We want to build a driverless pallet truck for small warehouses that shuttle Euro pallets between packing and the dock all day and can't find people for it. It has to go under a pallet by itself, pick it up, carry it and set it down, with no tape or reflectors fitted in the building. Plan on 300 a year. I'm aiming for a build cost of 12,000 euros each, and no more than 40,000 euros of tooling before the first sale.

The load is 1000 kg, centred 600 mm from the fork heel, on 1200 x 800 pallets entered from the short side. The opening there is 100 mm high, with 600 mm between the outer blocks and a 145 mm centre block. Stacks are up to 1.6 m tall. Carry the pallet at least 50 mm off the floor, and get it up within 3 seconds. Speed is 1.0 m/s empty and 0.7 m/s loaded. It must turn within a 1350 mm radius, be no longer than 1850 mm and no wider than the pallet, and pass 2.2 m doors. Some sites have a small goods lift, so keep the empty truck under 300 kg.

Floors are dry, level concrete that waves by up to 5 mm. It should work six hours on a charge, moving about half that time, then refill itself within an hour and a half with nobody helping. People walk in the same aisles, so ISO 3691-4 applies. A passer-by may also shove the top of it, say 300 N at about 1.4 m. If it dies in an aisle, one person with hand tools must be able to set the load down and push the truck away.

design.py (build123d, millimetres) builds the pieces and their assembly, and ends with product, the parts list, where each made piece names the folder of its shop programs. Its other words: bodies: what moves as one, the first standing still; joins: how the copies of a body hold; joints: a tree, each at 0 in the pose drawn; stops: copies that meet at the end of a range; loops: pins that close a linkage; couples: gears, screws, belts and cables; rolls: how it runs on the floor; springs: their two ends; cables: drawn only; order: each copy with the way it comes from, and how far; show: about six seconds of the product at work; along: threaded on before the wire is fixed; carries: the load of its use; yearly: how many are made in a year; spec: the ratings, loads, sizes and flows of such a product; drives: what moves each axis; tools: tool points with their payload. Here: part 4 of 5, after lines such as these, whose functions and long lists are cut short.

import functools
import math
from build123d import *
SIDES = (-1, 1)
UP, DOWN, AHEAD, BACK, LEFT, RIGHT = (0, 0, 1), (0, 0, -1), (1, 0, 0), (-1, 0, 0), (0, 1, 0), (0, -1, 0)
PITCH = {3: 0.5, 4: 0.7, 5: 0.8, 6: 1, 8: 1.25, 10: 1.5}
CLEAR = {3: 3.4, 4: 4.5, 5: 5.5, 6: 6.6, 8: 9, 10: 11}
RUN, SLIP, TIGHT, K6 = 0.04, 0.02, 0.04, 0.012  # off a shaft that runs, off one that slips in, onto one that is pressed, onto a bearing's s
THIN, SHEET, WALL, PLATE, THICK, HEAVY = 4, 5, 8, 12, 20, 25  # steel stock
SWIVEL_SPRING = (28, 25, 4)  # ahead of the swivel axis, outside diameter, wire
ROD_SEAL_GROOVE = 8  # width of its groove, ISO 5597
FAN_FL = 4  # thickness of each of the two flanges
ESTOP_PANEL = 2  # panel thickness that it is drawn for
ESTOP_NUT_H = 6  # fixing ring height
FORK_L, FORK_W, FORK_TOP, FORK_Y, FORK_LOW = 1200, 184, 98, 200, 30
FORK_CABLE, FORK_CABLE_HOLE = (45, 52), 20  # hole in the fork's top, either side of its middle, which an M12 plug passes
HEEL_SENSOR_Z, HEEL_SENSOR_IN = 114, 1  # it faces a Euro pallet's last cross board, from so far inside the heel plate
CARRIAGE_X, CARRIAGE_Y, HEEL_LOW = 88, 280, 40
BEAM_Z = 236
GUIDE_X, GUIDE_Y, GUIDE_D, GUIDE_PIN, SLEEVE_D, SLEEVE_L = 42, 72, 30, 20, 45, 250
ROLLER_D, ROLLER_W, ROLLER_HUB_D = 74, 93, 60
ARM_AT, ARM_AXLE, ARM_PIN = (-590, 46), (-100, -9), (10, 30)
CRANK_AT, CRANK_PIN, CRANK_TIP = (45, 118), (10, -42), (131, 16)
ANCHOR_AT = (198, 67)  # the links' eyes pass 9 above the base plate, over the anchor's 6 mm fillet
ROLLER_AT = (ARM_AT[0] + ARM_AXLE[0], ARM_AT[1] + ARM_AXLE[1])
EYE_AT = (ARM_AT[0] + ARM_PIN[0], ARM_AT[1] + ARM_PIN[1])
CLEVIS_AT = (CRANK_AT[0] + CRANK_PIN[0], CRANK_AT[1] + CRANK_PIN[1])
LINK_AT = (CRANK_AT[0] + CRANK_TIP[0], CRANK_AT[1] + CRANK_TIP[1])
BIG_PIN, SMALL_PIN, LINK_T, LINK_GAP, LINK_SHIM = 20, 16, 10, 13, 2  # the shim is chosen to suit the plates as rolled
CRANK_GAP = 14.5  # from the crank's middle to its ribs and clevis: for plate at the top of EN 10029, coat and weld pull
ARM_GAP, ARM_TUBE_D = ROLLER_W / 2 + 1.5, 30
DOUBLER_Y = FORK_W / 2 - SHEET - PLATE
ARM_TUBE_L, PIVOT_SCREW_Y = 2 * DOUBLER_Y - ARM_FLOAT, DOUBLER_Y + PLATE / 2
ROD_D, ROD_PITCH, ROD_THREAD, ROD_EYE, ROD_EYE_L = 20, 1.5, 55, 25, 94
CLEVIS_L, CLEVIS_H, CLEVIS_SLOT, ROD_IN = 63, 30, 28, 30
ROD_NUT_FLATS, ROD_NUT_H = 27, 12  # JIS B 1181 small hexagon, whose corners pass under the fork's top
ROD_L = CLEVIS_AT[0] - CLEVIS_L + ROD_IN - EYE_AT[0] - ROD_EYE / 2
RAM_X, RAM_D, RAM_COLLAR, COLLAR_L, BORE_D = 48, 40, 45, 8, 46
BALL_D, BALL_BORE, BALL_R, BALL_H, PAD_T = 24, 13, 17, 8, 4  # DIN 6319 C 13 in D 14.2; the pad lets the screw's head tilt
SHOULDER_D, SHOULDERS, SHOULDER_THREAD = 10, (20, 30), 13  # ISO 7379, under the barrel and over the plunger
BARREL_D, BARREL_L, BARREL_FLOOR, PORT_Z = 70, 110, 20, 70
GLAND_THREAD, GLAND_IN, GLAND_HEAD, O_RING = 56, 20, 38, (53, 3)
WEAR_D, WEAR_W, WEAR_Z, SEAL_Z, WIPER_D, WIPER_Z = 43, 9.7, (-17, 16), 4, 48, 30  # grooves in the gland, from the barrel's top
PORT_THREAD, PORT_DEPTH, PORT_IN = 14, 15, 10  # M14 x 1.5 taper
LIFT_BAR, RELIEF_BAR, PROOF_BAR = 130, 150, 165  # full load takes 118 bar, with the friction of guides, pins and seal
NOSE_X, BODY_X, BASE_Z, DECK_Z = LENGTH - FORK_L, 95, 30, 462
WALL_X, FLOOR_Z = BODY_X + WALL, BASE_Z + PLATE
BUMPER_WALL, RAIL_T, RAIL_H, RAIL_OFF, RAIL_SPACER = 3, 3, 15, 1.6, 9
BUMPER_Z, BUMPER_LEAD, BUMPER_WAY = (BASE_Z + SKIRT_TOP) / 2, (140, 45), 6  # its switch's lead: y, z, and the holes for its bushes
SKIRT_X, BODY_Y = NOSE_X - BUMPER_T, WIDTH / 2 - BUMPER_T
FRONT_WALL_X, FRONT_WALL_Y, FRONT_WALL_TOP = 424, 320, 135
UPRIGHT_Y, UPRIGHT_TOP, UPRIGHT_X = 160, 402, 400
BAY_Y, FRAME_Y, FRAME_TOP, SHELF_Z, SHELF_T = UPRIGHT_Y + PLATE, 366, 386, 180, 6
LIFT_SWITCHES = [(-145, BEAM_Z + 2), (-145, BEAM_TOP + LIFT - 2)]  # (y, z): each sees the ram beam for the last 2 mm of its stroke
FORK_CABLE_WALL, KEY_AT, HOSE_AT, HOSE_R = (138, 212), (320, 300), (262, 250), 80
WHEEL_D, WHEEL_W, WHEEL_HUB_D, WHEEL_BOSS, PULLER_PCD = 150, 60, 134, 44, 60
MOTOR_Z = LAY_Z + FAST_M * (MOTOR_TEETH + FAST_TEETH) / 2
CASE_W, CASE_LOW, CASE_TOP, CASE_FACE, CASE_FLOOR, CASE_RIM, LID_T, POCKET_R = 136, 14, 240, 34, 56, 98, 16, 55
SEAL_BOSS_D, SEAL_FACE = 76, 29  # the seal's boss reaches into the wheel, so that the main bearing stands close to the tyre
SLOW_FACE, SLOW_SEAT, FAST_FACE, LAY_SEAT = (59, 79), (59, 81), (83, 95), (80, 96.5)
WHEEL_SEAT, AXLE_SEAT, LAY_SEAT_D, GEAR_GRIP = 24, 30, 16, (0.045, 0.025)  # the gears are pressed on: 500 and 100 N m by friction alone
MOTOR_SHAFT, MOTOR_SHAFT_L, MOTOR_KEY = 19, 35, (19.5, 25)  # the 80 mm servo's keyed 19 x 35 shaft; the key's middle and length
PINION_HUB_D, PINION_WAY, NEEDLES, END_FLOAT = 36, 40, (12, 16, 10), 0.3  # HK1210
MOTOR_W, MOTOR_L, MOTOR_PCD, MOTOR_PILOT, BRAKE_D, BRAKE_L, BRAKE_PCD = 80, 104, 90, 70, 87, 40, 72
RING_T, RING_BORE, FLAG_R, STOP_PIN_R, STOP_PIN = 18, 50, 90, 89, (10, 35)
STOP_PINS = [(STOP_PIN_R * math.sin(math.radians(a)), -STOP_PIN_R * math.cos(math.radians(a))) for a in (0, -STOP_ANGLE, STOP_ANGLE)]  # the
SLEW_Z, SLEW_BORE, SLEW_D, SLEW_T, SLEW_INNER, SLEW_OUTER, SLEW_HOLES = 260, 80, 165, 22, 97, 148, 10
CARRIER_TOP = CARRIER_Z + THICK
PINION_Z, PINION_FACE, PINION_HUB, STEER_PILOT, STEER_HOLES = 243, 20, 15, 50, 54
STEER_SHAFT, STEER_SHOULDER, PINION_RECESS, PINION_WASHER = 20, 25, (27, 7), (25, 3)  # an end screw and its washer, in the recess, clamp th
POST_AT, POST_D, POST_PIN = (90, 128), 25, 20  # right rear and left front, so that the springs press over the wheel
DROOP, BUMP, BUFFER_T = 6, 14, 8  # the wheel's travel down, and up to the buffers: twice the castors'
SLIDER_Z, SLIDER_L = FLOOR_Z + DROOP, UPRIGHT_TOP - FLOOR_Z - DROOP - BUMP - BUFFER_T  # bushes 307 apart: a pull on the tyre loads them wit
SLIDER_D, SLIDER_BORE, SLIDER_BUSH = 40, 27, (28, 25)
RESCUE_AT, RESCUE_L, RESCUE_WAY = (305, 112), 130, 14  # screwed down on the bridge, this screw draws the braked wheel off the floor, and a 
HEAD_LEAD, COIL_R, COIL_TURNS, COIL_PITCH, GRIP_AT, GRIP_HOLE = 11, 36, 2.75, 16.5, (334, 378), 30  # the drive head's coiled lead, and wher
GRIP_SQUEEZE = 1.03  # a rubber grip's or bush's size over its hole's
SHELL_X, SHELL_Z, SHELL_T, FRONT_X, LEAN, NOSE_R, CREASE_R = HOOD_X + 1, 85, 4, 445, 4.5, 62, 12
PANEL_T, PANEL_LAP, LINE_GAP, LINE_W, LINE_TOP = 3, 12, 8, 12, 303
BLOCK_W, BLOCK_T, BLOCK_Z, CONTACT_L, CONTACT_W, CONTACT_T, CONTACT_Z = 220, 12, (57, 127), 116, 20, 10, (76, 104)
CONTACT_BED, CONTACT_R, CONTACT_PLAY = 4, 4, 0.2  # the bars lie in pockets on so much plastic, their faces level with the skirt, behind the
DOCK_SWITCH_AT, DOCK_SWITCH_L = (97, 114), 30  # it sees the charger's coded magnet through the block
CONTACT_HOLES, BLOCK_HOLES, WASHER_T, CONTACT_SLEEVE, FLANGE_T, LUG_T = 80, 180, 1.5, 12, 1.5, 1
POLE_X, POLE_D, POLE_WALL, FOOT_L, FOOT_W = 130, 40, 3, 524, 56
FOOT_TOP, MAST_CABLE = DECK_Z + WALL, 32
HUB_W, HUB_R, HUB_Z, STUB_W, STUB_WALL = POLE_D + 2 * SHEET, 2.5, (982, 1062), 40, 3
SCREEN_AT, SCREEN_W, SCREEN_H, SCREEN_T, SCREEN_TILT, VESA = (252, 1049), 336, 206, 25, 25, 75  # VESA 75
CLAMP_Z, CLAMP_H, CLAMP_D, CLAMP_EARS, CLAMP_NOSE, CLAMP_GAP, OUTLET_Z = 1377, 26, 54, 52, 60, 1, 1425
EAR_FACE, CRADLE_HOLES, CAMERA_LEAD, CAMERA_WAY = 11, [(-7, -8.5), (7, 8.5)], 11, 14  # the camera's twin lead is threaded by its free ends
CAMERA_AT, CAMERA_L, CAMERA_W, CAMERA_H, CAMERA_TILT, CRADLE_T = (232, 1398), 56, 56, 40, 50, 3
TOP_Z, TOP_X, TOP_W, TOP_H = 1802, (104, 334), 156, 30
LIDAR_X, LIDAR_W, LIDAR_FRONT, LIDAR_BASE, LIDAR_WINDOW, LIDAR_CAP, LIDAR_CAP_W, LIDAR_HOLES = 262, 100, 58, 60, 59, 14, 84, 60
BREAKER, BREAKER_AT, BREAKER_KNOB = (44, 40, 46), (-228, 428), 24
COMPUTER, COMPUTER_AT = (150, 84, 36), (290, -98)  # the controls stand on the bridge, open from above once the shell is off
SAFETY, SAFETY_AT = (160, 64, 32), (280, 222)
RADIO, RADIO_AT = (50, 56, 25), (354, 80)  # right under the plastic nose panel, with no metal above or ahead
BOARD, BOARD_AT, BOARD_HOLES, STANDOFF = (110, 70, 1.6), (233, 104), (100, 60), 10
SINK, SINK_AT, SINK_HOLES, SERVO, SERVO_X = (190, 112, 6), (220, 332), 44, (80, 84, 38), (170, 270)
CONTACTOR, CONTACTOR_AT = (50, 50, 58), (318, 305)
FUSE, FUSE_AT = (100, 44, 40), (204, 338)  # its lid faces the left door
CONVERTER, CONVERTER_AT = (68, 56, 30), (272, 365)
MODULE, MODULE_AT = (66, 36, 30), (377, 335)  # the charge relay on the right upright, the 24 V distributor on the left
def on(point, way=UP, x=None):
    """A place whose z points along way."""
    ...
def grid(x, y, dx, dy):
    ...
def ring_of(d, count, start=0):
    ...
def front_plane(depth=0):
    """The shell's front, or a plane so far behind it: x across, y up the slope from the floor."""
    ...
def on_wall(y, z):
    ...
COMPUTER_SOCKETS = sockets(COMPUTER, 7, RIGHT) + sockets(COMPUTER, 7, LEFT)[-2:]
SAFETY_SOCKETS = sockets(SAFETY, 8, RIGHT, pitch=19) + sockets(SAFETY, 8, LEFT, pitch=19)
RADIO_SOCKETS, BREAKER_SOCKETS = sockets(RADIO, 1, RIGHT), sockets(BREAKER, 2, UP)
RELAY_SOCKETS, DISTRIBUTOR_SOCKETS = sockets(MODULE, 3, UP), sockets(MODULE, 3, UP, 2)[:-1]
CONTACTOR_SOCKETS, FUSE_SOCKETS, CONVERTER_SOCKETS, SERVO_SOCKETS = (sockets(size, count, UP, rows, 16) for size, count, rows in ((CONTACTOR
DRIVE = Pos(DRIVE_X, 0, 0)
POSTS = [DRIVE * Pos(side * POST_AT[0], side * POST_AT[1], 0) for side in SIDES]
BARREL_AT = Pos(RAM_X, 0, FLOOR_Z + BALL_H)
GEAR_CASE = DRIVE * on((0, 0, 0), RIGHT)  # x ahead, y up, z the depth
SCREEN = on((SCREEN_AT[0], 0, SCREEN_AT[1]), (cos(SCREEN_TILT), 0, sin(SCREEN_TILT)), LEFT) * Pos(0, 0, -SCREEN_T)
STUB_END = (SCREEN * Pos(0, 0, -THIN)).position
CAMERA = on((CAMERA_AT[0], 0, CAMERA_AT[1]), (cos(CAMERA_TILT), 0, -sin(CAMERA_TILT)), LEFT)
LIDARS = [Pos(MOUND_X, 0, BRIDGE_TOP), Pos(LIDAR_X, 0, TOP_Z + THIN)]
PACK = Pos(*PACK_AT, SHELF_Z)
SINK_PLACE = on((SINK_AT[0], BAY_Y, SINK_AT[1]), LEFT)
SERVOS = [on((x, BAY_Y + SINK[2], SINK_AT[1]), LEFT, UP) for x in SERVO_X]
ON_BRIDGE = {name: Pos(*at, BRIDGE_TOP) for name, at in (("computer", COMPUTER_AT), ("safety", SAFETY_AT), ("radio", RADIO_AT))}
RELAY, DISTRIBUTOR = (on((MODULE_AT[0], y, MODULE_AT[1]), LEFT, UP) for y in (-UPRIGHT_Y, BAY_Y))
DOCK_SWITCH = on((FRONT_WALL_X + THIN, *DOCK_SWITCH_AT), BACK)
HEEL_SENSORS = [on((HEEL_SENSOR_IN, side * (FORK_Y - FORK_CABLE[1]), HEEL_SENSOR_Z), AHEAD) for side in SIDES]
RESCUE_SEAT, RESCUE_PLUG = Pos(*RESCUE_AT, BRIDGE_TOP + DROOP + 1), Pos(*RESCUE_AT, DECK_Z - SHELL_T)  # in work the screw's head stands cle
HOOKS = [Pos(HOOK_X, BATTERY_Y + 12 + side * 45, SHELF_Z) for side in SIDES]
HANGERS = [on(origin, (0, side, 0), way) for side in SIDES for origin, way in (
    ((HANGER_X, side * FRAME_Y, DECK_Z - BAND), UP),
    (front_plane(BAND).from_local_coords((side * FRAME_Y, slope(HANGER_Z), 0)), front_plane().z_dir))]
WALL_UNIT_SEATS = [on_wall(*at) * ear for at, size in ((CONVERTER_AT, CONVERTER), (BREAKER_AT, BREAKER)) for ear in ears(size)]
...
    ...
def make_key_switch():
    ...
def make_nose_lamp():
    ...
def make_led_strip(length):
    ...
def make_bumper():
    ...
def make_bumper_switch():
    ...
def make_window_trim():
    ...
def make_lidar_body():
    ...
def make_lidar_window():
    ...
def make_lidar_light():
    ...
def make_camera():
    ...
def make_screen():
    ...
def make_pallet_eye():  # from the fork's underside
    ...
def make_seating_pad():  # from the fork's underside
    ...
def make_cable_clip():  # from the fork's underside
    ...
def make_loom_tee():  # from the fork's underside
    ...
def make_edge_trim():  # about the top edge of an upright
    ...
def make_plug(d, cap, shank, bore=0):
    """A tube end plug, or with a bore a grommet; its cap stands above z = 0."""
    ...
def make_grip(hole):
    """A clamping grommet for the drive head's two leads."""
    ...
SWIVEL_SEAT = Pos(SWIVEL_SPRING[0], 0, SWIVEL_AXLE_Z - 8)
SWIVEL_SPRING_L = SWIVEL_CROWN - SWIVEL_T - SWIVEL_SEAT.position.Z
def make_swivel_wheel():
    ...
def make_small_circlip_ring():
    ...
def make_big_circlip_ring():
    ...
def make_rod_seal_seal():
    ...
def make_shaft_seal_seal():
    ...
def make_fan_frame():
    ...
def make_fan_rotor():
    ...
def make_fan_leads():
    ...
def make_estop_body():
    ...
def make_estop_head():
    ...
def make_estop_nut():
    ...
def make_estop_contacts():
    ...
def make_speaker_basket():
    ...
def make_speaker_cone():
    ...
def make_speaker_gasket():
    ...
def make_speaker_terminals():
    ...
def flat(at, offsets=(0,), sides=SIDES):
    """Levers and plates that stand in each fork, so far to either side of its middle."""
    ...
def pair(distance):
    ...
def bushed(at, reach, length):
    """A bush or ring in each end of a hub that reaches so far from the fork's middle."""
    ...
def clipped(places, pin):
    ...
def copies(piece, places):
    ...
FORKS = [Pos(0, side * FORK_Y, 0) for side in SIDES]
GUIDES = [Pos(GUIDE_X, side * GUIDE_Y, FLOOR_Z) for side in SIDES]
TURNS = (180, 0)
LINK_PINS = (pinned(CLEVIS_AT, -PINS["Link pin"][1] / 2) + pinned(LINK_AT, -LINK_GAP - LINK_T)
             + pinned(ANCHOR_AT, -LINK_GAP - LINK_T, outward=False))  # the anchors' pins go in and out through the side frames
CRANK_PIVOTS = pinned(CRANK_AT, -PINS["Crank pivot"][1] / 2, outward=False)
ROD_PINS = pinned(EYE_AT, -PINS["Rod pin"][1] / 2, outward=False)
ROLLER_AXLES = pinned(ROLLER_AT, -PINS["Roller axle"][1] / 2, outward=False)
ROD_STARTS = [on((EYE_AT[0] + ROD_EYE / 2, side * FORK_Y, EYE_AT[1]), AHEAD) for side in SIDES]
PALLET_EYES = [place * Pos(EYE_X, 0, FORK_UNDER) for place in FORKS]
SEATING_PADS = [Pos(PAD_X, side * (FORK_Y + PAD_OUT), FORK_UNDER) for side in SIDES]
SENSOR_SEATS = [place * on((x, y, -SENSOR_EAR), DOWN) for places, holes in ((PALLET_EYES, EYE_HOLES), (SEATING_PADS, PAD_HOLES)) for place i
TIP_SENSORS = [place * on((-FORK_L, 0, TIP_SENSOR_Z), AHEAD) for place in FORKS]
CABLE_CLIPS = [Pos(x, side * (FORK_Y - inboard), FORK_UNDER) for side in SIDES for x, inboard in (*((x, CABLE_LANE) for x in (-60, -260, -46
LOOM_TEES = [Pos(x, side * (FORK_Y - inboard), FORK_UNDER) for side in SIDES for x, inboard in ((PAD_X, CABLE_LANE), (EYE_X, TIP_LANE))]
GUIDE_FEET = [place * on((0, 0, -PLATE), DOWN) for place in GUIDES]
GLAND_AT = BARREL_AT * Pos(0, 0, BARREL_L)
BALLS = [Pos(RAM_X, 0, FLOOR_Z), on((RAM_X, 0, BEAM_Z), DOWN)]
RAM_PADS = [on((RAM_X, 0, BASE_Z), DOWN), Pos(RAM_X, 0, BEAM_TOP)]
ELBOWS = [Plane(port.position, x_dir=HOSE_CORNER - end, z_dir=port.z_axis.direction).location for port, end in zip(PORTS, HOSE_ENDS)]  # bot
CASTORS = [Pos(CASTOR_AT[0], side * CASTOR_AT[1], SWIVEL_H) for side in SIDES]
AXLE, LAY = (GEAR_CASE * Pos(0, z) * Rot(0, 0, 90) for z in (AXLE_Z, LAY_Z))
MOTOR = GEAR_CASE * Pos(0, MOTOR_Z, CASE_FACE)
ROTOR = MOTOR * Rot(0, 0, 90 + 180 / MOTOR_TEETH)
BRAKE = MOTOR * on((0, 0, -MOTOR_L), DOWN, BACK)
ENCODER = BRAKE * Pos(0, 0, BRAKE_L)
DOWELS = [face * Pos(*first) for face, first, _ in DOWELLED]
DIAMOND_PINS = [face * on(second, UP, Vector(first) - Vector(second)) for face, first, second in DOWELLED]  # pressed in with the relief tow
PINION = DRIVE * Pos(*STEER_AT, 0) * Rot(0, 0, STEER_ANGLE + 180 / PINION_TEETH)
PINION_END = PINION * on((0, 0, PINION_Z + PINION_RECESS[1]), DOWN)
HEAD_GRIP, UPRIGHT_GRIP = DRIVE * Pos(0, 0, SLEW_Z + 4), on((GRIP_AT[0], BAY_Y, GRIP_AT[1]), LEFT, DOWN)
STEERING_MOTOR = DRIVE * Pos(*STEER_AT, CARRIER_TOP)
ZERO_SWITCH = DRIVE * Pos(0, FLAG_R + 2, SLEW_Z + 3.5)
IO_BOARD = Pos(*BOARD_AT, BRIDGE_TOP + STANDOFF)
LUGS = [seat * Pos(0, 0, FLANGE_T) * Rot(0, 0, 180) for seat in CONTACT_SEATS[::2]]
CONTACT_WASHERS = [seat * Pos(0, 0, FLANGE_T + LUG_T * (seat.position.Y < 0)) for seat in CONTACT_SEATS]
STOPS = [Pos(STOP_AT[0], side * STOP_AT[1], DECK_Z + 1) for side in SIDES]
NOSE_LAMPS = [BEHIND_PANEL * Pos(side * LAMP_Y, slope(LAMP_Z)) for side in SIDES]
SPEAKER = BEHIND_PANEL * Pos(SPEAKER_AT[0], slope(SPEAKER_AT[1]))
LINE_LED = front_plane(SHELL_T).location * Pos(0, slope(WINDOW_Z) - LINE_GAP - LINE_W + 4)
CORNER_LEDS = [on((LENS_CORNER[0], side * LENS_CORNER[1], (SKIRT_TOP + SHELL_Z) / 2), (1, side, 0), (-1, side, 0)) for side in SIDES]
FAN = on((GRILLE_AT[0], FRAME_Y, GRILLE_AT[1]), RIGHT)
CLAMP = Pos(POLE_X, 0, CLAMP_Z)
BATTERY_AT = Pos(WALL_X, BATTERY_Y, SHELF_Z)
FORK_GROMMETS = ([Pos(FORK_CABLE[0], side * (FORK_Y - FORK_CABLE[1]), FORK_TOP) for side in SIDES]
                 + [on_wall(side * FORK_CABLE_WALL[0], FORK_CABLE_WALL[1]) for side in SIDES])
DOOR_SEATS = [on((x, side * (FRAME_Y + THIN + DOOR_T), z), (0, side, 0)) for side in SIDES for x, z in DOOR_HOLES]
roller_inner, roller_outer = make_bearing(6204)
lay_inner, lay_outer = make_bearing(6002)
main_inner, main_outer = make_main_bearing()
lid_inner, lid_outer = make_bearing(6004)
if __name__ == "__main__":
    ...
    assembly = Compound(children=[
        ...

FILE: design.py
        *copies(make_ring(SWIVEL_SPRING[1], SWIVEL_SPRING[1] - 2 * SWIVEL_SPRING[2], SWIVEL_SPRING_L), [place * SWIVEL_SEAT for place in CASTORS]),  # Castor spring
        *copies(make_swivel_wheel(), CASTORS),  # Castor wheel
        *copies(make_screw(4762, 10, 16), CASTOR_SEATS),  # Castor screw
        *copies(make_guide_shaft(), GUIDES),  # Guide shaft
        *copies(make_ring(32, 8.4, 3), GUIDE_FEET),  # Guide washer
        *copies(make_screw(7380, 8, 16), [place * Pos(0, 0, 3) for place in GUIDE_FEET]),  # Guide screw
        Pos() * make_guide_bracket(),  # Guide bracket-1
        # forks and carriage
        FORKS[0] * make_fork(-1),  # Right fork-1
        FORKS[1] * make_fork(1),  # Left fork-1
        *copies(make_tip_plate(), FORKS),  # Tip plate
        *copies(make_tip_rim(), FORKS),  # Tip rim
        *copies(make_fork_doubler(), flat(ARM_AT, pair(DOUBLER_Y + PLATE / 2))),  # Fork doubler
        Pos() * make_heel_plate(),  # Heel plate-1
        Pos() * make_ram_beam(),  # Ram beam-1
        *copies(make_sleeve_plate(), [Pos(0, -GUIDE_Y, FORK_TOP), Pos(0, GUIDE_Y, FORK_TOP + PLATE) * Rot(180, 0, 0)]),  # Sleeve plate
        *copies(make_crank_rib(), flat((0, 0), pair(CRANK_GAP + PLATE / 2))),  # Crank rib
        *copies(make_carriage_cheek(), [on((0, y, 0), RIGHT) for y in pair(CARRIAGE_Y - PLATE / 2)]),  # Carriage cheek
        *copies(make_guide_sleeve(), GUIDES),  # Guide sleeve
        *copies(make_ring(GUIDE_BUSH_D + TIGHT, GUIDE_D, GUIDE_BUSH_L), [place * Pos(0, 0, z) for place in GUIDES for z in (0, SLEEVE_L - GUIDE_BUSH_L)]),  # Guide bush
        *copies(make_barrel_sensor(18, 45), TIP_SENSORS),  # Tip sensor
        *copies(make_hex(24, 4, 18), [place * Pos(0, 0, SHEET) for place in TIP_SENSORS]),  # Tip sensor nut
        *copies(make_heel_sensor(), HEEL_SENSORS),  # Heel sensor
        *copies(make_pallet_eye(), PALLET_EYES),  # Pallet eye
        *copies(make_seating_pad(), SEATING_PADS),  # Seating pad
        *copies(make_screw(4762, 4, 8), SENSOR_SEATS),  # Sensor screw
        *copies(make_cable_clip(), CABLE_CLIPS),  # Cable clip
        *copies(make_loom_tee(), LOOM_TEES),  # Loom tee
        # lift linkage
        *copies(make_bell_crank(), flat(CRANK_AT)),  # Bell crank
        *copies(make_link_plate(), flat(ANCHOR_AT, pair(LINK_GAP + LINK_T / 2))),  # Link plate
        *copies(make_link_pin(), LINK_PINS),  # Link pin
        *copies(make_ring(22, SMALL_PIN, LINK_SHIM), [place * Pos(0, 0, 2 * (LINK_GAP + LINK_T)) for place in LINK_PINS[2:]]),  # Link shim
        *copies(make_small_circlip_ring(), clipped(LINK_PINS, "Link pin") + clipped(ROD_PINS, "Rod pin")),  # Small circlip
        *copies(make_crank_pivot(), CRANK_PIVOTS),  # Crank pivot
        *copies(make_big_circlip_ring(), clipped(CRANK_PIVOTS, "Crank pivot") + clipped(ROLLER_AXLES, "Roller axle")),  # Big circlip
        *copies(make_ring(SMALL_PIN + 2 + TIGHT, SMALL_PIN, 20), [p * Pos(0, 0, -10) for at in (CLEVIS_AT, LINK_AT, ANCHOR_AT) for p in flat(at)] + bushed(EYE_AT, ROD_EYE_L / 2, 20)),  # Small bush
        *copies(make_ring(BIG_PIN + 3 + TIGHT, BIG_PIN, 25), [p * Pos(0, 0, -HEAVY / 2) for p in flat(CRANK_AT)] + bushed(ARM_AT, ARM_TUBE_L / 2, 25)),  # Big bush
        *copies(make_push_rod(), ROD_STARTS),  # Push rod
        *copies(make_rod_eye(), flat(EYE_AT)),  # Rod eye
        *copies(make_clevis(), flat(CLEVIS_AT)),  # Clevis
        *copies(make_hex(ROD_NUT_FLATS, ROD_NUT_H, ROD_D), [place * Pos(0, 0, ROD_L - ROD_IN - ROD_NUT_H) for place in ROD_STARTS]),  # Rod lock nut
        *copies(make_rod_pin(), ROD_PINS),  # Rod pin
        *copies(make_arm_plate(), flat(ARM_AT, pair(ARM_GAP + PLATE / 2))),  # Arm plate
        *copies(make_arm_tube(), flat(ARM_AT, (ARM_TUBE_L / 2,))),  # Arm tube
        *copies(make_arm_pivot(), flat(ARM_AT)),  # Arm pivot
        *copies(make_screw(7380, 6, 16), [p * on((0, FORK_LOW - ARM_AT[1], PIVOT_SCREW_Y), RIGHT) for p in flat(ARM_AT)]),  # Pivot screw
        *copies(make_roller_axle(), ROLLER_AXLES),  # Roller axle
        *copies(make_roller_hub(), flat(ROLLER_AT)),  # Roller hub
        *copies(make_roller_tyre(), flat(ROLLER_AT)),  # Roller tyre
        *copies(make_roller_spacer(), flat(ROLLER_AT, (ROLLER_SEAT,))),  # Roller spacer
        *copies(roller_inner, bushed(ROLLER_AT, ROLLER_W / 2, 14)),  # Roller bearing inner
        *copies(roller_outer, bushed(ROLLER_AT, ROLLER_W / 2, 14)),  # Roller bearing outer
        *copies(make_ring(28, BIG_PIN, 1), bushed(ROLLER_AT, ROLLER_W / 2 + 1, 1)),  # Roller shim
        # hydraulics
        BARREL_AT * make_cylinder_barrel(),  # Cylinder barrel-1
        GLAND_AT * make_cylinder_gland(),  # Cylinder gland-1
        GLAND_AT * Pos(0, 0, -O_RING_W / 2) * make_o_ring(),  # Gland ring-1
        *copies(make_ring(WEAR_D, RAM_D, WEAR_W - 0.2), [GLAND_AT * Pos(0, 0, z) for z in WEAR_Z]),  # Wear ring
        GLAND_AT * on((0, 0, SEAL_Z + ROD_SEAL_GROOVE), DOWN) * make_rod_seal_seal(),  # Piston seal-1
        GLAND_AT * Pos(0, 0, WIPER_Z) * make_ring(WIPER_D, RAM_D, 4),  # Wiper-1
        Pos(RAM_X, 0, BEAM_Z - BALL_H) * make_piston(),  # Piston-1
        *copies(make_ball_seat(), BALLS),  # Ball seat
        *copies(make_ball_washer(), BALLS),  # Ball washer
        *copies(make_ring(24, SHOULDER_D, PAD_T), RAM_PADS),  # Ram pad
        RAM_PADS[0] * Pos(0, 0, PAD_T) * make_shoulder_screw(SHOULDERS[0]),  # Barrel screw-1
        RAM_PADS[1] * Pos(0, 0, PAD_T) * make_shoulder_screw(SHOULDERS[1]),  # Ram screw-1
        PACK * make_power_pack(),  # Power pack-1
        *copies(make_screw(4762, 6, 12), PACK_SEATS),  # Pack screw
        *copies(make_hose_elbow(), ELBOWS),  # Hose elbow
        # drive unit
        GEAR_CASE * make_gear_case(),  # Gear case-1
        GEAR_CASE * make_gear_lid(),  # Gear lid-1
        *copies(make_screw(4762, 5, 20), [GEAR_CASE * p for p in at_height(LID_HOLES, CASE_RIM + LID_T - 6)]),  # Lid screw
        *copies(make_dowel(), DOWELS),  # Dowel
        *copies(make_diamond_pin(), DIAMOND_PINS),  # Diamond pin
        AXLE * make_drive_axle(),  # Drive axle-1
        AXLE * make_axle_gear(),  # Axle gear-1
        AXLE * make_axle_spacer(),  # Axle spacer-1
        AXLE * key_place(WHEEL_SEAT, WHEEL_KEY[0]) * make_key(KEYS[WHEEL_SEAT][0], WHEEL_KEY[1]),  # Wheel key-1
        AXLE * key_place(AXLE_SEAT, GEAR_KEY[0]) * make_key(KEYS[AXLE_SEAT][0], GEAR_KEY[1], round_ends=False),  # Gear key-1
        AXLE * Pos(0, 0, MAIN_Z) * main_inner,  # Main bearing inner-1
        AXLE * Pos(0, 0, MAIN_Z) * main_outer,  # Main bearing outer-1
        AXLE * Pos(0, 0, CASE_RIM) * lid_inner,  # Lid bearing inner-1
        AXLE * Pos(0, 0, CASE_RIM) * lid_outer,  # Lid bearing outer-1
        AXLE * Pos(0, 0, SEAL_FACE) * make_shaft_seal_seal(),  # Shaft seal-1
        AXLE * make_wheel_hub(),  # Wheel hub-1
        AXLE * make_drive_tyre(),  # Drive tyre-1
        AXLE * Pos(0, 0, -WHEEL_BOSS / 2 - 4) * make_ring(36, 10.5, 4),  # Wheel washer-1
        AXLE * on((0, 0, -WHEEL_BOSS / 2 - 4), DOWN) * make_screw(7380, 10, 25),  # Wheel screw-1
        LAY * make_layshaft(),  # Layshaft-1
        LAY * make_layshaft_gear(),  # Layshaft gear-1
        LAY * key_place(LAY_SEAT_D, LAY_KEY[0]) * make_key(5, LAY_KEY[1]),  # Layshaft key-1
        LAY * Pos(0, 0, LAY_SEAT[1]) * make_ring(21, 15, 1.5),  # Layshaft shim-1
        *copies(lay_inner, [LAY * Pos(0, 0, z) for z in (CASE_FLOOR - 9, CASE_RIM)]),  # Layshaft bearing inner
        *copies(lay_outer, [LAY * Pos(0, 0, z) for z in (CASE_FLOOR - 9, CASE_RIM)]),  # Layshaft bearing outer
        MOTOR * make_traction_motor(),  # Traction motor-1
        ROTOR * make_traction_rotor(),  # Traction rotor-1
        ROTOR * Pos(0, 0, -CASE_FACE) * make_motor_pinion(),  # Motor pinion-1
        ROTOR * key_place(MOTOR_SHAFT, MOTOR_KEY[0]) * make_key(KEYS[MOTOR_SHAFT][0], MOTOR_KEY[1]),  # Motor key-1
        GEAR_CASE * Pos(0, MOTOR_Z, CASE_RIM) * make_ring(NEEDLES[1], NEEDLES[0], NEEDLES[2]),  # Pinion bearing-1
        *copies(make_screw(4026, 5, 8), [ROTOR * on((-MOTOR_SHAFT / 2 - 8, 0, z - CASE_FACE), BACK) for z in GRUBS]),  # Set screw
        *copies(make_screw(4762, 6, 20), [GEAR_CASE * p for p in at_height(MOTOR_HOLES, CASE_FACE - 8, DOWN)]),  # Motor screw
        BRAKE * make_brake_body(),  # Brake-1
        ROTOR * on((0, 0, -MOTOR_L), DOWN) * make_brake_disc(),  # Brake disc-1
        ROTOR * key_place(BRAKE_SHAFT, BRAKE_KEY[0]) * make_key(5, BRAKE_KEY[1]),  # Brake key-1
        ENCODER * make_speed_encoder(),  # Speed encoder-1
        ROTOR * on((0, 0, -MOTOR_L - ENCODER_Z), DOWN) * make_encoder_hub(),  # Encoder hub-1
        *copies(make_screw(4762, 4, 50), [BRAKE * p for p in at_height(BRAKE_HOLES, ENCODER_Z)]),  # Brake screw
        DRIVE * make_turntable(),  # Turntable-1
        *copies(make_screw(4762, 8, 25), [DRIVE * p for p in at_height(CASE_HOLES, CASE_TOP + RING_T - 8)]),  # Case screw
        DRIVE * Pos(0, FLAG_R, CASE_TOP + RING_T) * make_screw(4762, 4, 8),  # Flag screw-1
        *copies(make_dowel(STOP_PIN[0] + TIGHT, STOP_PIN[1]), [DRIVE * p for p in at_height(STOP_PINS[:1], CASE_TOP + 1) + at_height(STOP_PINS[1:], CARRIER_TOP - STOP_PIN[1])]),  # Stop pin
        HEAD_GRIP * make_grip(RING_BORE),  # Head grip-1
        UPRIGHT_GRIP * make_grip(GRIP_HOLE),  # Upright grip-1
        DRIVE * Pos(0, 0, SLEW_Z) * make_slew_inner(),  # Slewing ring inner-1
        DRIVE * Pos(0, 0, SLEW_Z) * make_slew_outer(),  # Slewing ring outer-1
        *copies(make_screw(4762, 5, 25), [DRIVE * p for p in at_height(ring_of(SLEW_INNER, SLEW_HOLES), SLEW_Z + SLEW_T - 6)]),  # Inner ring screw
        *copies(make_screw(4762, 5, 25), [DRIVE * p for p in at_height(ring_of(SLEW_OUTER, SLEW_HOLES), CARRIER_TOP - 6)]),  # Outer ring screw
        DRIVE * make_drive_carrier(),  # Drive carrier-1
        STEERING_MOTOR * make_steering_motor(),  # Steering motor-1
        PINION * make_steering_output(),  # Steering output-1
        PINION * key_place(STEER_SHAFT, STEER_KEY_Z) * make_key(6, 25),  # Steering key-1
        PINION * Pos(0, 0, PINION_Z) * make_steering_pinion(),  # Steering pinion-1
        PINION_END * make_ring(PINION_WASHER[0], CLEAR[6], PINION_WASHER[1]),  # Pinion washer-1
        PINION_END * Pos(0, 0, PINION_WASHER[1]) * make_screw(7380, 6, 16),  # Pinion screw-1
        *copies(make_screw(4762, 5, 16), [DRIVE * p for p in at_height(STEER_SCREWS, CARRIER_TOP + 8)]),  # Steering screw
        *copies(make_barrel_sensor(12, 50), [ZERO_SWITCH] + [on_wall(*at) * Pos(0, 0, CARRIAGE_X + 2 - WALL_X) for at in LIFT_SWITCHES]),  # Proximity switch
        *copies(make_hex(17, 4, 12), [DRIVE * Pos(0, FLAG_R + 2, CARRIER_TOP)] + [on_wall(*at) for at in LIFT_SWITCHES]
                + [place * Pos(0, 0, WALL - HEEL_SENSOR_IN) for place in HEEL_SENSORS] + [DOCK_SWITCH * Pos(0, 0, THIN)]),  # Switch nut
        *copies(make_carrier_slider(), [place * Pos(0, 0, SLIDER_Z) for place in POSTS]),  # Carrier slider
        *copies(make_ring(SLIDER_BUSH[0] + TIGHT, POST_D, SLIDER_BUSH[1]), [place * Pos(0, 0, SLIDER_Z + z) for place in POSTS for z in (0, SLIDER_L - SLIDER_BUSH[1])]),  # Slider bush
        *copies(make_ring(SLIDER_D - 4, POST_D + 1, BUFFER_T), [place * Pos(0, 0, SLIDER_Z + SLIDER_L) for place in POSTS]),  # Buffer
        *copies(make_suspension_post(), [place * Pos(0, 0, FLOOR_Z) for place in POSTS]),  # Suspension post
        *copies(make_suspension_spring(), [place * Pos(0, 0, CARRIER_TOP) for place in POSTS]),  # Suspension spring
        Pos() * make_bridge(),  # Bridge-1
        *copies(make_screw(4762, 6, 25), BRIDGE_SEATS),  # Bridge screw
        RESCUE_SEAT * make_screw(4762, 10, RESCUE_L),  # Rescue screw-1
        # electrics
        BATTERY_AT * make_battery(),  # Battery-1
        *copies(make_battery_hook(), HOOKS),  # Battery hook
        *copies(make_screw(4762, 6, 10), HOOK_SEATS),  # Hook screw
        ON_BRIDGE["computer"] * make_cased(COMPUTER, COMPUTER_SOCKETS, 4),  # Computer-1
        ON_BRIDGE["safety"] * make_cased(SAFETY, SAFETY_SOCKETS),  # Safety controller-1
        ON_BRIDGE["radio"] * make_cased(RADIO, RADIO_SOCKETS),  # Radio-1
        on_wall(*CONVERTER_AT) * make_cased(CONVERTER, CONVERTER_SOCKETS),  # Converter-1
        on_wall(*BREAKER_AT) * make_cased(BREAKER, BREAKER_SOCKETS, knob=BREAKER_KNOB),  # Isolator-1
        Pos(*CONTACTOR_AT, SHELF_Z) * make_cased(CONTACTOR, CONTACTOR_SOCKETS),  # Contactor-1
        Pos(*FUSE_AT, SHELF_Z) * make_cased(FUSE, FUSE_SOCKETS),  # Fuse-1
        *copies(make_cased(SERVO, SERVO_SOCKETS), SERVOS),  # Servo drive

        RELAY * make_cased(MODULE, RELAY_SOCKETS),  # Charge relay-1
        DISTRIBUTOR * make_cased(MODULE, DISTRIBUTOR_SOCKETS),  # Distributor-1
        *copies(make_screw(4762, 4, 8), WALL_UNIT_SEATS + SHELF_UNIT_SEATS + SERVO_SEATS + MODULE_SEATS + BRIDGE_UNIT_SEATS),  # Unit screw
        SINK_PLACE * make_heat_plate(),  # Heat plate-1
        *copies(make_screw(4762, 5, 16), SINK_SEATS),  # Heat plate screw
        IO_BOARD * make_io_board(),  # IO board-1
        *copies(make_standoff(), STANDOFFS),  # Standoff
        *copies(make_screw(4762, 3, 6), [place * Pos(0, 0, STANDOFF + BOARD[2]) for place in STANDOFFS]),  # Board screw
        on((BODY_X, *KEY_AT), BACK) * make_key_switch(),  # Key switch-1
        on_wall(*KEY_AT) * make_hex(27, 4, 22),  # Key switch nut-1
        *copies(make_edge_trim(), [Pos(WALL_X + 31, y, UPRIGHT_TOP) for y in pair(UPRIGHT_Y + PLATE / 2)]),  # Edge trim
        *copies(make_plug(FORK_CABLE_HOLE, FORK_CABLE_HOLE + 4, WALL, 8), FORK_GROMMETS),  # Fork grommet
        FAN * make_fan_frame(),  # Fan-1
        FAN * make_fan_rotor(),  # Fan rotor-1
        FAN * make_fan_leads(),  # Fan leads-1
        *copies(make_screw(10642, 4, 12), FAN_SEATS),  # Fan screw
        *copies(make_hex(7, 3.2, 4), [seat * Pos(0, 0, -THIN - FAN_FL - 3.2) for seat in FAN_SEATS]),  # Fan nut
        Pos() * make_contact_block(),  # Contact block-1
        *copies(make_screw(4762, 6, 16), BLOCK_SEATS),  # Block screw
        *copies(make_charging_contact(), [on((FRONT_WALL_X + THIN + CONTACT_BED, 0, z), AHEAD) for z in CONTACT_Z]),  # Charging contact
        *copies(make_contact_sleeve(), CONTACT_SEATS),  # Contact sleeve
        *copies(make_ring_terminal(), LUGS),  # Contact lug
        *copies(make_ring(14, 6.4, WASHER_T), CONTACT_WASHERS),  # Contact washer
        *copies(make_screw(4762, 6, 16), [seat * Pos(0, 0, WASHER_T) for seat in CONTACT_WASHERS]),  # Contact screw
        DOCK_SWITCH * make_dock_switch(),  # Dock switch-1
        *copies(make_stop_disc(), [place * Pos(0, 0, -1) for place in STOPS]),  # Stop disc
        *copies(make_estop_body(), STOPS),  # Stop body
        *copies(make_estop_head(), STOPS),  # Stop button
        *copies(make_estop_nut(), [place * Pos(0, 0, ESTOP_PANEL - THIN - 1) for place in STOPS]),  # Stop nut
        *copies(make_estop_contacts(), STOPS),  # Stop contacts
        *copies(make_lidar_body(), LIDARS),  # Lidar
        *copies(make_lidar_window(), LIDARS),  # Lidar window
        *copies(make_lidar_light(), LIDARS),  # Lidar light
        *copies(make_screw(4762, 5, 20), LIDAR_SEATS[0] + LIDAR_SEATS[1]),  # Lidar screw
        # covers
        Pos() * make_shell(),  # Shell-1
        Pos() * make_nose_panel(),  # Nose panel-1
        RESCUE_PLUG * make_plug(RESCUE_WAY, RESCUE_WAY + 4, PANEL_T + 1),  # Rescue plug-1
        Pos() * make_window_trim(),  # Window trim-1
        front_plane(SHELL_T).location * make_line_lens(),  # Line lens-1
        LINE_LED * make_led_strip(320),  # Line LED-1
        *copies(make_nose_lamp(), NOSE_LAMPS),  # Nose lamp
        SPEAKER * make_speaker_basket(),  # Speaker-1
        SPEAKER * make_speaker_cone(),  # Speaker cone-1
        SPEAKER * make_speaker_gasket(),  # Speaker gasket-1
        SPEAKER * make_speaker_terminals(),  # Speaker terminals-1
        *copies(make_shell_hanger(), HANGERS),  # Shell hanger
        *copies(make_screw(10642, 4, 8), HANGER_SEATS),  # Hanger screw
        Pos() * make_corner_lens(-1),  # Right corner lens-1
        Pos() * make_corner_lens(1),  # Left corner lens-1
        *copies(make_led_strip(34), CORNER_LEDS),  # Corner LED
        Pos() * make_side_door(-1),  # Right door-1
        Pos() * make_side_door(1),  # Left door-1
        *copies(make_screw(10642, 4, 10), DOOR_SEATS),  # Door screw
        *copies(make_ring(RAIL_SPACER, 4.3, RAIL_OFF), RAIL_SEATS),  # Rail spacer
        *copies(make_ring(BUMPER_WAY * GRIP_SQUEEZE, 4.2, THIN), [on((x, *BUMPER_LEAD), AHEAD) for x in (SKIRT_X - THIN, SKIRT_X + RAIL_OFF)]),  # Bumper bush
        Pos() * make_bumper_rail(),  # Bumper rail-1
        *copies(make_screw(10642, 4, 8), [seat * Pos(0, 0, RAIL_OFF + RAIL_T) for seat in RAIL_SEATS]),  # Rail screw
        Pos() * make_bumper_switch(),  # Bumper switch-1
        Pos() * make_bumper(),  # Bumper-1
        # mast
        Pos(POLE_X, 0, DECK_Z) * make_mast_foot(),  # Mast foot-1
        *copies(make_screw(7380, 8, 25), FOOT_SEATS),  # Foot screw
        Pos(POLE_X, 0, POLE_FOOT) * make_pole(),  # Pole-1
        *copies(make_pole_rib(), [Pos(POLE_X, 0, FOOT_TOP) * Rot(0, 0, angle) for angle in TURNS]),  # Pole rib
        *copies(make_hoop_half(), [Pos(POLE_X, 0, 0) * Rot(0, 0, angle) for angle in TURNS]),  # Hoop half
        Pos(POLE_X, 0, 0) * make_hoop_hub(),  # Hoop hub-1
        Pos(POLE_X + HUB_W / 2, 0, STUB_END.Z) * make_screen_stub(),  # Screen stub-1
        SCREEN * make_screen_plate(),  # Screen plate-1
        SCREEN * make_screen(),  # Screen-1
        *copies(make_screw(4762, 4, 10), [SCREEN * p for p in at_height(grid(0, 0, VESA, VESA), -THIN, DOWN)]),  # Screen screw
        Pos() * make_top_plate(),  # Top plate-1
        Pos() * make_top_rim(-1),  # Right top rim-1
        Pos() * make_top_rim(1),  # Left top rim-1
        Pos(LIDAR_X, 0, TOP_Z) * make_lidar_guard(),  # Lidar guard-1
        Pos(POLE_X, 0, TOP_Z) * make_plug(POLE_D - 2 * POLE_WALL, POLE_D, 12),  # Pole plug-1
        on((POLE_X + POLE_D / 2, 0, OUTLET_Z), AHEAD) * make_plug(16, 20, 4),  # Outlet plug-1
        on((POLE_X + POLE_D / 2, 0, POLE_HOLES[3][0]), AHEAD) * make_plug(20, 24, 7, 13),  # Lidar grommet-1
        on((POLE_X + HUB_W / 2, 0, STUB_END.Z), AHEAD) * make_plug(16, 20, 9, 10),  # Screen grommet-1
        CLAMP * on((CLAMP_NOSE + CRADLE_T, 0, 0), AHEAD) * make_plug(CAMERA_LEAD, CAMERA_LEAD + 3, CRADLE_T, 8.6),  # Camera grommet-1
        CLAMP * on((POLE_D / 2 - 5.4, 0, 0), AHEAD) * make_ring(CAMERA_WAY + 2 * TIGHT, 10, 4),  # Cable bush-1
        CLAMP * make_clamp_front(),  # Clamp front-1
        CLAMP * Rot(0, 0, 180) * make_clamp_back(),  # Clamp back-1
        *copies(make_screw(4762, 4, 20), [CLAMP * on((-EAR_FACE, y, 0), BACK) for y in pair(CLAMP_EARS / 2)]),  # Clamp screw
        CLAMP * Pos(CLAMP_NOSE, 0, 0) * make_camera_cradle(),  # Camera cradle-1
        *copies(make_screw(7380, 4, 10), [CLAMP * on((CLAMP_NOSE + CRADLE_T, *at), AHEAD) for at in CRADLE_HOLES]),  # Cradle screw
        CAMERA * make_camera(),  # Camera-1
        *copies(make_screw(7380, 5, 10), [CAMERA * on((side * (CAMERA_W / 2 + CRADLE_T), 0, 0), (side, 0, 0)) for side in SIDES]),  # Tilt screw
    ])


# The product
def every(name, count=2, first=1):
    return [f"{name}-{k}" for k in range(first, first + count)]


def one(*names):
    return [f"{name}-1" for name in names]


def made(name, material, finish, **more):
    return {name: {"folder": name.lower().replace(" ", "_"), "material": material, "finish": finish, **more}}


def bought(name, what, finish=None, grams=None, material="steel", **more):
    return {name: {"bought": what, **({"finish": finish, "grams": grams, "material": material} if finish else {}), **more}}


def thread(d, start, end, male=False, pitch=None):
    return {"male": male, "d": d, "pitch": pitch or PITCH[d], "from": list(start), "to": list(end)}


def threads_at(d, points, z0, z1):
    return [thread(d, (x, y, z0), (x, y, z1)) for x, y in points]


BLACK, ZINC, BRIGHT, GREEN = "#2e2e2c paint", "zinc steel", "ground steel", "#2f9e22 plastic"
S235, S355, C45, ALLOY_STEEL = "mild steel S235", "structural steel S355", "steel C45", "alloy steel 42CrMo4"
CASE_STEEL, ALUMINIUM = "case-hardening steel 16MnCr5", "aluminium 6061-T6"
PAINTED = ["Base plate", "Rear wall", "Upright", "Front wall", "Skirt", "Hood", "Hood backing", "Right side frame", "Left side frame", "Battery shelf", "Pump shelf",
           "Castor plate", "Tongue rib", "Wall tie", "Carrier slider", "Link anchor", "Guide bracket", "Right fork", "Left fork", "Tip plate", "Tip rim", "Fork doubler", "Heel plate", "Ram beam",
           "Sleeve plate", "Crank rib", "Carriage cheek", "Guide sleeve", "Bell crank", "Link plate", "Arm plate", "Arm tube", "Drive carrier",
           "Bridge", "Mast foot", "Pole", "Pole rib", "Hoop half", "Hoop hub", "Screen stub", "Screen plate", "Top plate", "Right top rim", "Left top rim",
           "Camera cradle"]
# Screws into steel and aluminium go in with medium threadlocker; the gear lid is closed on liquid gasket, over semi-fluid grease
SCREWS = {"Castor screw": "ISO4762 M10x16", "Rail screw": "ISO10642 M4x8", "Sensor screw": "ISO4762 M4x8",
          "Pack screw": "ISO4762 M6x12", "Lid screw": "ISO4762 M5x20", "Wheel screw": "ISO7380 M10x25", "Set screw": "ISO4026 M5x8",
          "Motor screw": "ISO4762 M6x20", "Brake screw": "ISO4762 M4x50", "Case screw": "ISO4762 M8x25", "Flag screw": "ISO4762 M4x8",
          "Inner ring screw": "ISO4762 M5x25", "Outer ring screw": "ISO4762 M5x25", "Steering screw": "ISO4762 M5x16", "Bridge screw": "ISO4762 M6x25",
          "Hook screw": "ISO4762 M6x10", "Unit screw": "ISO4762 M4x8", "Heat plate screw": "ISO4762 M5x16", "Board screw": "ISO4762 M3x6",
          "Fan screw": "ISO10642 M4x12", "Fan nut": "ISO4032 M4", "Block screw": "ISO4762 M6x16", "Contact screw": "ISO4762 M6x16", "Lidar screw": "ISO4762 M5x20",
          "Hanger screw": "ISO10642 M4x8", "Dowel": "ISO2338 5x16", "Guide screw": "ISO7380 M8x16", "Pivot screw": "ISO7380 M6x16",
          "Pinion screw": "ISO7380 M6x16"}
BLACK_SCREWS = {"Door screw": "ISO10642 M4x10", "Foot screw": "ISO7380 M8x25", "Screen screw": "ISO4762 M4x10", "Clamp screw": "ISO4762 M4x20",
                "Cradle screw": "ISO7380 M4x10", "Tilt screw": "ISO7380 M5x10"}
CASTOR = "spring-loaded swivel castor, top plate 135 x 110, 100 x 32 polyurethane, 150 N preload, 15 N/mm, 7 mm travel, 200 kg on its stop"
TRACTION = "servo motor 48 V 750 W, 2.39 N m, 3000 rpm, 80 mm flange, keyed shaft 19 x 35, one-cable magnetic encoder, rear shaft for brake and encoder, brake terminals"
STEERING = "servo motor 48 V 400 W, 1.27 N m, 3000 rpm, with multi-turn absolute encoder and 35:1 right-angle planetary gearbox"
HOLDING = "spring-applied brake 4 N m, 24 V 20 W, bore 14, 87 x 40"
SPEED = "safety incremental encoder 24 V, PL d, two sine-cosine channels, 44 x 20, flange for the brake's screws, hub for an 8 mm shaft with flat"
SLEWING = "sealed crossed roller slewing bearing 80 x 165 x 22, inner ring counterbored, outer ring tapped M5"
STOP = "emergency stop button 22 mm, 40 mm head, twist release, 2 NC"
LIDAR = "safety laser scanner 24 V 8 W, PL d, 4 m protective field, two OSSD outputs, 40 m range data, with status light"
EDGE = "safety edge 25 x 15 for a 15 x 3 rail, 1450 long, two-chamber EPDM with vulcanised corners and tape switch, 8k2, 2 mm to switch, 5 mm overtravel"
SOUNDER = "small loudspeaker 66 x 20, 8 ohm, 1 W"
BLOWER = "axial fan 80 x 80 x 25, 24 V, 64 m3/h"
pieces = {}
for entry in [
    *(made(name, S235, BLACK) for name in PAINTED),
    *(made(name, S355, BLACK) for name in ("Rod eye", "Lidar guard")),
    *(made(name, ALLOY_STEEL, "blackened steel") for name in ("Link pin", "Crank pivot", "Rod pin", "Roller axle", "Arm pivot")),  # from quenched and tempered bar
    *(made(name, C45, BRIGHT) for name in ("Guide shaft", "Drive axle", "Turntable", "Axle spacer")),
    *(made(name, CASE_STEEL, BRIGHT) for name in ("Layshaft", "Layshaft gear", "Axle gear", "Motor pinion", "Steering pinion")),
    *(made(name, S235, ZINC) for name in ("Roller spacer", "Battery hook", "Shell hanger", "Cylinder barrel", "Bumper rail")),
    *(made(name, S235, "blackened steel") for name in ("Roller hub", "Wheel hub")),
    *(made(name, ALUMINIUM, "aluminium") for name in ("Gear case", "Gear lid", "Heat plate")),
    *(made(name, ALUMINIUM, "#e0b020 paint") for name in ("Clamp front", "Clamp back")),
    *(made(name, "TPU", "#d89a1e plastic") for name in ("Roller tyre", "Drive tyre")),
    *(made(name, "acrylic", GREEN) for name in ("Line lens", "Right corner lens", "Left corner lens")),
    *(made(name, "ABS", "#575a5a plastic") for name in ("Right door", "Left door")),
    made("Shell", "ABS", "#e9e8ec plastic"),
    made("Nose panel", "acrylic", "#2b2620 plastic"),
    made("Stop disc", "ABS", "#f2c028 plastic"),
    made("Contact block", "acetal (POM)", "black plastic"),
    made("Charging contact", "copper", "copper"),
    made("Push rod", C45, BLACK),
    made("Clevis", C45, "blackened steel"),
    *(made(name, C45, "chrome") for name in ("Piston", "Suspension post")),
    made("Cylinder gland", "cast iron", "cast iron"),
    made("Contact sleeve", "brass C360", "brass"),
    made("Suspension spring", "spring steel", "spring steel"),
    made("IO board", "FR4", "green plastic"),
    *(bought(name, what) for name, what in SCREWS.items()),
    *({name: {"bought": what, "finish": "blackened steel"}} for name, what in BLACK_SCREWS.items()),
    *(bought(f"{name} bearing {ring}", f"BEARING {size}") for name, size in (("Roller", 6204), ("Layshaft", 6002), ("Lid", 6004)) for ring in ("inner", "outer")),
    *(bought(f"Main bearing {ring}", "deep groove ball bearing 6305, 25 x 62 x 17, C 23.4 kN, C0 11.6 kN", BRIGHT, grams) for ring, grams in (("inner", 130), ("outer", 100))),
    bought("Castor top", CASTOR, ZINC, 540, ZINC),
    bought("Castor fork", CASTOR, ZINC, 600, ZINC),
    bought("Castor arm", CASTOR, ZINC, 300, ZINC),
    bought("Castor spring", CASTOR, "spring steel", 110, "spring steel"),
    bought("Castor wheel", CASTOR, "grey plastic", 198, "rubber"),
    bought("Slider bush", "wrapped composite bush 25 x 28 x 25", "bronze", 23),
    bought("Pinion bearing", "drawn cup needle roller bearing HK1210, 12 x 16 x 10", BRIGHT, 4.6),
    bought("Stop pin", "hardened grooved pin ISO 8740 10 x 35, drawn over its ridges as driven in", BRIGHT, 21),
    bought("Diamond pin", "hardened and ground diamond dowel pin 5 x 16, shank m6 x 8 as ISO 8734, relieved head 4.98 x 8", BRIGHT, 1.9),
    bought("Guide bush", "wrapped composite bush 30 x 34 x 30", "bronze", 45),
    bought("Big bush", "wrapped composite bush 20 x 23 x 25", "bronze", 19),
    bought("Small bush", "wrapped composite bush 16 x 18 x 20", "bronze", 8),
    bought("Small circlip", "shaft circlip DIN 471 16 x 1, groove 15.2 x 1.1", "blackened steel", 0.756, "spring steel", flexible=True),
    bought("Big circlip", "shaft circlip DIN 471 20 x 1.2, groove 19 x 1.3", "blackened steel", 1.3, "spring steel", flexible=True),
    bought("Rod lock nut", "small hexagon thin nut JIS B 1181 M20 x 1.5, 27 across flats x 12", ZINC, 33, threads=[thread(ROD_D, (0, 0, 0), (0, 0, ROD_NUT_H), pitch=ROD_PITCH)]),
    *(bought(name, f"panel nut M{d} x {pitch}", "chrome", grams, "brass", threads=[thread(d, (0, 0, 0), (0, 0, 4), pitch=pitch)])
      for name, d, pitch, grams in (("Switch nut", 12, 1, 4.5), ("Tip sensor nut", 18, 1, 8), ("Key switch nut", 22, 1.5, 8.5))),
    bought("Contact washer", "conical spring washer DIN 6796 6.4 x 14 x 1.5, pressed flat", ZINC, 1.4, "spring steel"),
    bought("Contact lug", "ring terminal M6 for 6 mm2, tinned", ZINC, 3, "copper"),
    bought("Rail spacer", "spacer washer 4.3 x 9 x 1.6", ZINC, 0.6),
    bought("Link shim", "shim ring DIN 988 16 x 22 x 2", BRIGHT, 2.8),
    bought("Roller shim", "shim ring DIN 988 20 x 28 x 1", BRIGHT, 2.4),
    bought("Layshaft shim", "support ring DIN 988 15 x 21 x 1.5", BRIGHT, 2),
    bought("Guide washer", "shaft end washer 8.4 x 32 x 3", ZINC, 18),
    bought("Wheel washer", "hardened shaft end washer 10.5 x 36 x 4", ZINC, 29),
    bought("Pinion washer", "shaft end washer 6.6 x 25 x 3", ZINC, 11),
    bought("Rescue screw", f"socket head cap screw M10 x {RESCUE_L}, 8.8, with locking patch", ZINC, 90, threads=[thread(10, (0, 0, 32 - RESCUE_L), (0, 0, -RESCUE_L), True)]),
    bought("Buffer", "polyurethane buffer ring 26 x 36 x 8, 90 Shore A", "#d89a1e plastic", 4.7, "polyurethane rubber 90 shore a"),
    bought("Wheel key", "parallel key DIN6885 A 8 x 7 x 40, steel C45", BRIGHT, 16.8),
    bought("Gear key", "parallel key DIN6885 B 8 x 7 x 18, steel C45", BRIGHT, 7.9),
    *(bought(name, "parallel key DIN6885 A 5 x 5 x 14, steel C45", BRIGHT, 2.5) for name in ("Layshaft key", "Brake key")),
    *(bought(name, "parallel key DIN6885 A 6 x 6 x 25, steel C45", BRIGHT, 6.7) for name in ("Steering key", "Motor key")),
    bought("Shaft seal", "rotary shaft seal 30 x 40 x 7, type A, nbr", "black rubber", 8, "rubber"),
    bought("Piston seal", "hydraulic rod seal 40 x 50 x 7.3, polyurethane u-cup, 400 bar", "blue", 4.8, "polyurethane rubber 93 shore a"),
    bought("Wiper", "hydraulic rod wiper 40 x 48 x 4, nbr", "black rubber", 2.7, "rubber NBR"),
    bought("Wear ring", "rod guide strip 9.5 x 1.5, bronze-filled PTFE, cut for a 40 mm rod", "bronze", 5, "PTFE", flexible=True),
    bought("Gland ring", "O-ring 53 x 3, nbr 90", "black rubber", 1.6, "rubber NBR"),
    bought("Ball washer", "spherical washer DIN 6319 C 13, hardened, greased", "blackened steel", 7),
    bought("Ball seat", "conical seat DIN 6319 D 14.2, hardened", "blackened steel", 11),
    bought("Ram pad", "rubber washer 10 x 24 x 4, nbr 70", "black rubber", 2, "rubber NBR"),
    *(bought(name, f"shoulder screw ISO 7379 10 x {length}, M8", "blackened steel", grams, threads=[thread(8, (0, 0, -length), (0, 0, -length - SHOULDER_THREAD), True)])
      for name, length, grams in zip(("Barrel screw", "Ram screw"), SHOULDERS, (27, 33))),
    bought("Power pack", f"hydraulic power pack 48 V 800 W, 24 V start solenoid, 1 cc gear pump, 0.7 l tank, check valve, {RELIEF_BAR} bar relief valve, 24 V lowering solenoid, hand lowering screw, flow regulator",
           "dark grey paint", 7100, threads=[thread(PORT_THREAD, PACK_PORT.position, (PACK_PORT * Pos(0, 0, -PORT_DEPTH)).position, pitch=1.5)]),
    bought("Hose elbow", "hydraulic swivel elbow M14 x 1.5 taper, DN6, 315 bar", ZINC, 85, threads=[thread(PORT_THREAD, (0, 0, 0), (0, 0, -PORT_IN), True, 1.5)]),
    bought("Traction motor", TRACTION, "black paint", 1900, "aluminium", threads=threads_at(4, BRAKE_HOLES, -MOTOR_L, 12 - MOTOR_L)),
    bought("Traction rotor", TRACTION, BRIGHT, 800),
    bought("Brake", HOLDING, ZINC, 1080),
    bought("Brake disc", HOLDING, "blackened steel", 80),
    bought("Speed encoder", SPEED, "yellow paint", 110, "aluminium"),
    bought("Encoder hub", SPEED, BRIGHT, 25),
    bought("Slewing ring inner", SLEWING, BRIGHT, 1120),
    bought("Slewing ring outer", SLEWING, BRIGHT, 1480, threads=threads_at(5, ring_of(SLEW_OUTER, SLEW_HOLES), SLEW_T, 0)),
    bought("Steering motor", STEERING, "black paint", 2900, "aluminium"),
    bought("Steering output", STEERING, BRIGHT, 300, threads=threads_at(6, [(0, 0)], STEER_END, STEER_END + 16)),
    bought("Proximity switch", "inductive proximity switch M12 x 1, 4 mm, 24 V, M12 plug", "chrome", 30, "brass", threads=[thread(12, (0, 0, 2), (0, 0, 42), True, 1)]),
    bought("Tip sensor", "safety photoelectric sensor M18 x 1, 300 mm, PL d, two OSSD outputs, 24 V, M12 plug", "black plastic", 35, "ABS", threads=[thread(18, (0, 0, 2), (0, 0, 37), True, 1)]),
    bought("Heel sensor", "photoelectric sensor M12 x 1, 20 mm with background suppression, 24 V, with T-plug", "chrome", 30, "brass", threads=[thread(12, (0, 0, 2), (0, 0, HEEL_TEE - 12), True, 1)]),
    bought("Dock switch", "coded magnetic safety switch M12 x 1, 20 mm, two channels, 24 V", "black plastic", 8, "PA6", threads=[thread(12, (0, 0, 0), (0, 0, DOCK_SWITCH_L - 8), True, 1)]),
    bought("Pallet eye", "flush photoelectric pallet sensor 52 mm, red window, 24 V", "#b01c18 plastic", 60, "PC"),
    bought("Seating pad", "flush capacitive pallet seating sensor 66 x 64, 24 V", "#e8d030 plastic", 80, "PC"),
    bought("Battery", "lithium iron phosphate battery 48 V 36 Ah with BMS on CAN, thermistor, two handles, plug and fused 40 A charge port, 100 A peak", "#27476e paint", 17000),
    bought("Computer", "fanless industrial computer 24 V 30 W, IP65, three CAN, five Ethernet, 24 V for screen and radio on ports limited to 1 A, with attitude sensor", "dark grey paint", 1200, "aluminium"),
    bought("Safety controller", "safety controller 24 V 4 W, PL d, IP65, twelve two-channel inputs, speed monitor with encoder input, four 2 A outputs, safety relay, sensor ports limited to 0.5 A", "yellow plastic", 420, "PC"),
    bought("Radio", "Wi-Fi client 24 V 3 W, built-in aerials", "grey plastic", 120, "ABS"),
    bought("Contactor", "DC contactor 48 V 125 A, 24 V coil", "black plastic", 430, "PA6"),
    bought("Isolator", "battery isolator with 80 A 80 V circuit breaker, knob through the panel", "red plastic", 180, "PA6"),
    bought("Fuse", "fuse box 80 V with minus bar: 50 A pump, 50 A traction, 25 A steering, 10 A control", "black plastic", 320, "PA6"),
    bought("Converter", "DC-DC converter 48 V to 24 V 240 W, main output limited to 10 A, fan output to 0.5 A", "aluminium", 350, "aluminium"),
    bought("Distributor", "24 V distributor with four electronic fuses, 4, 3, 2 and 1 A, which trip at 1.1 times their rating", "grey plastic", 90, "PA6"),
    bought("Charge relay", "DC relay 80 V 60 A, normally open, 24 V coil 3 W", "black plastic", 130, "PA6"),
    bought("Servo drive", "CANopen servo drive 48 V, 25 A, 60 A peak, 24 V logic supply, safe torque off, safe brake output 24 V 1.5 A", "#2c4f80 paint", 450, "aluminium"),
    bought("Standoff", "hexagon standoff M3 x 10, male and female", "brass", 2, "brass", threads=[thread(3, (0, 0, 0), (0, 0, -6), True), thread(3, (0, 0, STANDOFF), (0, 0, STANDOFF - 7))]),
    bought("Key switch", "barrel key switch M22 x 1.5, 60 V 10 A, with key", "chrome", 70, "zinc", threads=[thread(22, (0, 0, 0), (0, 0, -40), True, 1.5)]),
    bought("Fan", BLOWER, "black plastic", 44, "PBT-GF30"),
    bought("Fan rotor", BLOWER, "dark grey plastic", 30, "PBT-GF30"),
    bought("Fan leads", BLOWER, "red and black plastic", 0.18, "copper wire in pvc"),
    bought("Stop body", STOP, "black plastic", 14, "PA6", threads=[thread(22, (0, 0, -13), (0, 0, -0.5), True, 1.5)]),
    bought("Stop button", STOP, "#d01414 plastic", 14, "PA6"),
    bought("Stop nut", STOP, "grey plastic", 4, "PA6", threads=[thread(22, (0, 0, -ESTOP_PANEL - ESTOP_NUT_H), (0, 0, -ESTOP_PANEL), pitch=1.5)]),
    bought("Stop contacts", STOP, "grey plastic", 28, "PA6"),
    bought("Lidar", LIDAR, "#262626 paint", 720, "aluminium", threads=threads_at(5, grid(0, 0, LIDAR_HOLES, LIDAR_HOLES), 0, 12)),
    bought("Lidar window", LIDAR, "#b8444a plastic", 60, "PC"),
    bought("Lidar light", LIDAR, "#9cf0c8 plastic", 12, "PC"),
    bought("Camera", "safety depth camera 24 V 4 W, protective field with two OSSD outputs, Ethernet", "#303030 paint", 210, "aluminium", threads=[thread(5, (side * CAMERA_W / 2, 0, 0), (side * (CAMERA_W / 2 - 10), 0, 0)) for side in SIDES]),
    bought("Screen", "touch screen 14 inch, 24 V 12 W, VESA 75", "#2c2c2c paint", 1900, "aluminium", threads=threads_at(4, grid(0, 0, VESA, VESA), 0, 9)),
    bought("Nose lamp", "white LED lamp 68 x 48, 24 V 3 W", "#ffffff plastic", 50, "PC"),
    bought("Line LED", "green LED strip 320 mm, 24 V 3 W, self-adhesive", "white plastic", 8, "PC"),
    bought("Corner LED", "green LED strip 34 mm, 24 V 1 W, self-adhesive", "white plastic", 2, "PC"),
    bought("Speaker", SOUNDER, ZINC, 62, ZINC),
    bought("Speaker cone", SOUNDER, "black", 0.9, "paper or polyester film", flexible=True),
    bought("Speaker gasket", SOUNDER, "grey", 0.5, "grey board"),
    bought("Speaker terminals", SOUNDER, "green", 0.13, "epoxy board with solder pads"),
    bought("Bumper", EDGE, "black rubber", 320, "rubber EPDM"),
    bought("Bumper switch", EDGE, "black plastic", 90, "PVC"),
    bought("Window trim", "self-adhesive rubber beading 5 x 3, 1700 long", "#9a9c9e plastic", 30, "rubber EPDM"),
    bought("Head grip", "slit clamping grommet for a 50 mm hole, cables of 11 and 4 mm", "black rubber", 35, "rubber"),
    bought("Upright grip", "slit clamping grommet for a 30 mm hole, cables of 11 and 4 mm", "black rubber", 12, "rubber"),
    bought("Pole plug", "end plug for tube 40 x 3", "black plastic", 6, "LDPE"),
    bought("Outlet plug", "blind grommet for a 16 mm hole", "black rubber", 2, "rubber"),
    bought("Rescue plug", "blind grommet for a 14 mm hole", "black rubber", 1.5, "rubber"),
    bought("Lidar grommet", "slit grommet for a 20 mm hole, 13 mm bore, 3 mm wall", "black rubber", 2.5, "rubber"),
    bought("Screen grommet", "slit grommet for a 16 mm hole, 8 mm cable, 8 mm wall", "black rubber", 2.5, "rubber"),
    bought("Fork grommet", "slit grommet for a 20 mm hole, 8 mm cable, 8 mm wall", "black rubber", 3.5, "rubber"),
    bought("Cable bush", "slit cable bush for a 14 mm hole, 4 mm long", "black rubber", 0.4, "rubber"),
    bought("Bumper bush", "slit cable bush for a 6 mm hole, 4 mm long", "black rubber", 0.1, "rubber"),
    bought("Camera grommet", "slit grommet for an 11 mm hole, two 4 mm cables, 3 mm wall", "black rubber", 0.5, "rubber"),
    bought("Cable clip", "self-adhesive open cable clip 16 x 16, for 5 mm cable", "black plastic", 1, "PA6"),
    bought("Loom tee", "M8 sensor T-splitter connector 24 V, 8 pins, IP67, self-adhesive", "black plastic", 6, "PA6"),
    bought("Edge trim", "self-adhesive edge trim for 12 mm plate, 50 long", "black rubber", 5, "rubber"),
]:
    pieces.update(entry)

# Threads between two made pieces
pieces["Push rod"]["threads"] = [thread(ROD_D, (0, 0, ROD_L), (0, 0, ROD_L - ROD_THREAD), True, ROD_PITCH)]
pieces["Clevis"]["threads"] = [thread(ROD_D, (-CLEVIS_L, 0, 0), (-CLEVIS_SLOT, 0, 0), pitch=ROD_PITCH)]
pieces["Cylinder barrel"]["threads"] = [thread(GLAND_THREAD, (0, 0, BARREL_L - O_RING_W), (0, 0, BARREL_L - GLAND_IN - 1), pitch=1.5)]
pieces["Cylinder gland"]["threads"] = [thread(GLAND_THREAD, (0, 0, -GLAND_IN), (0, 0, -O_RING_W), True, 1.5)]

HANDS = [(0, "right", -1), (1, "left", 1)]
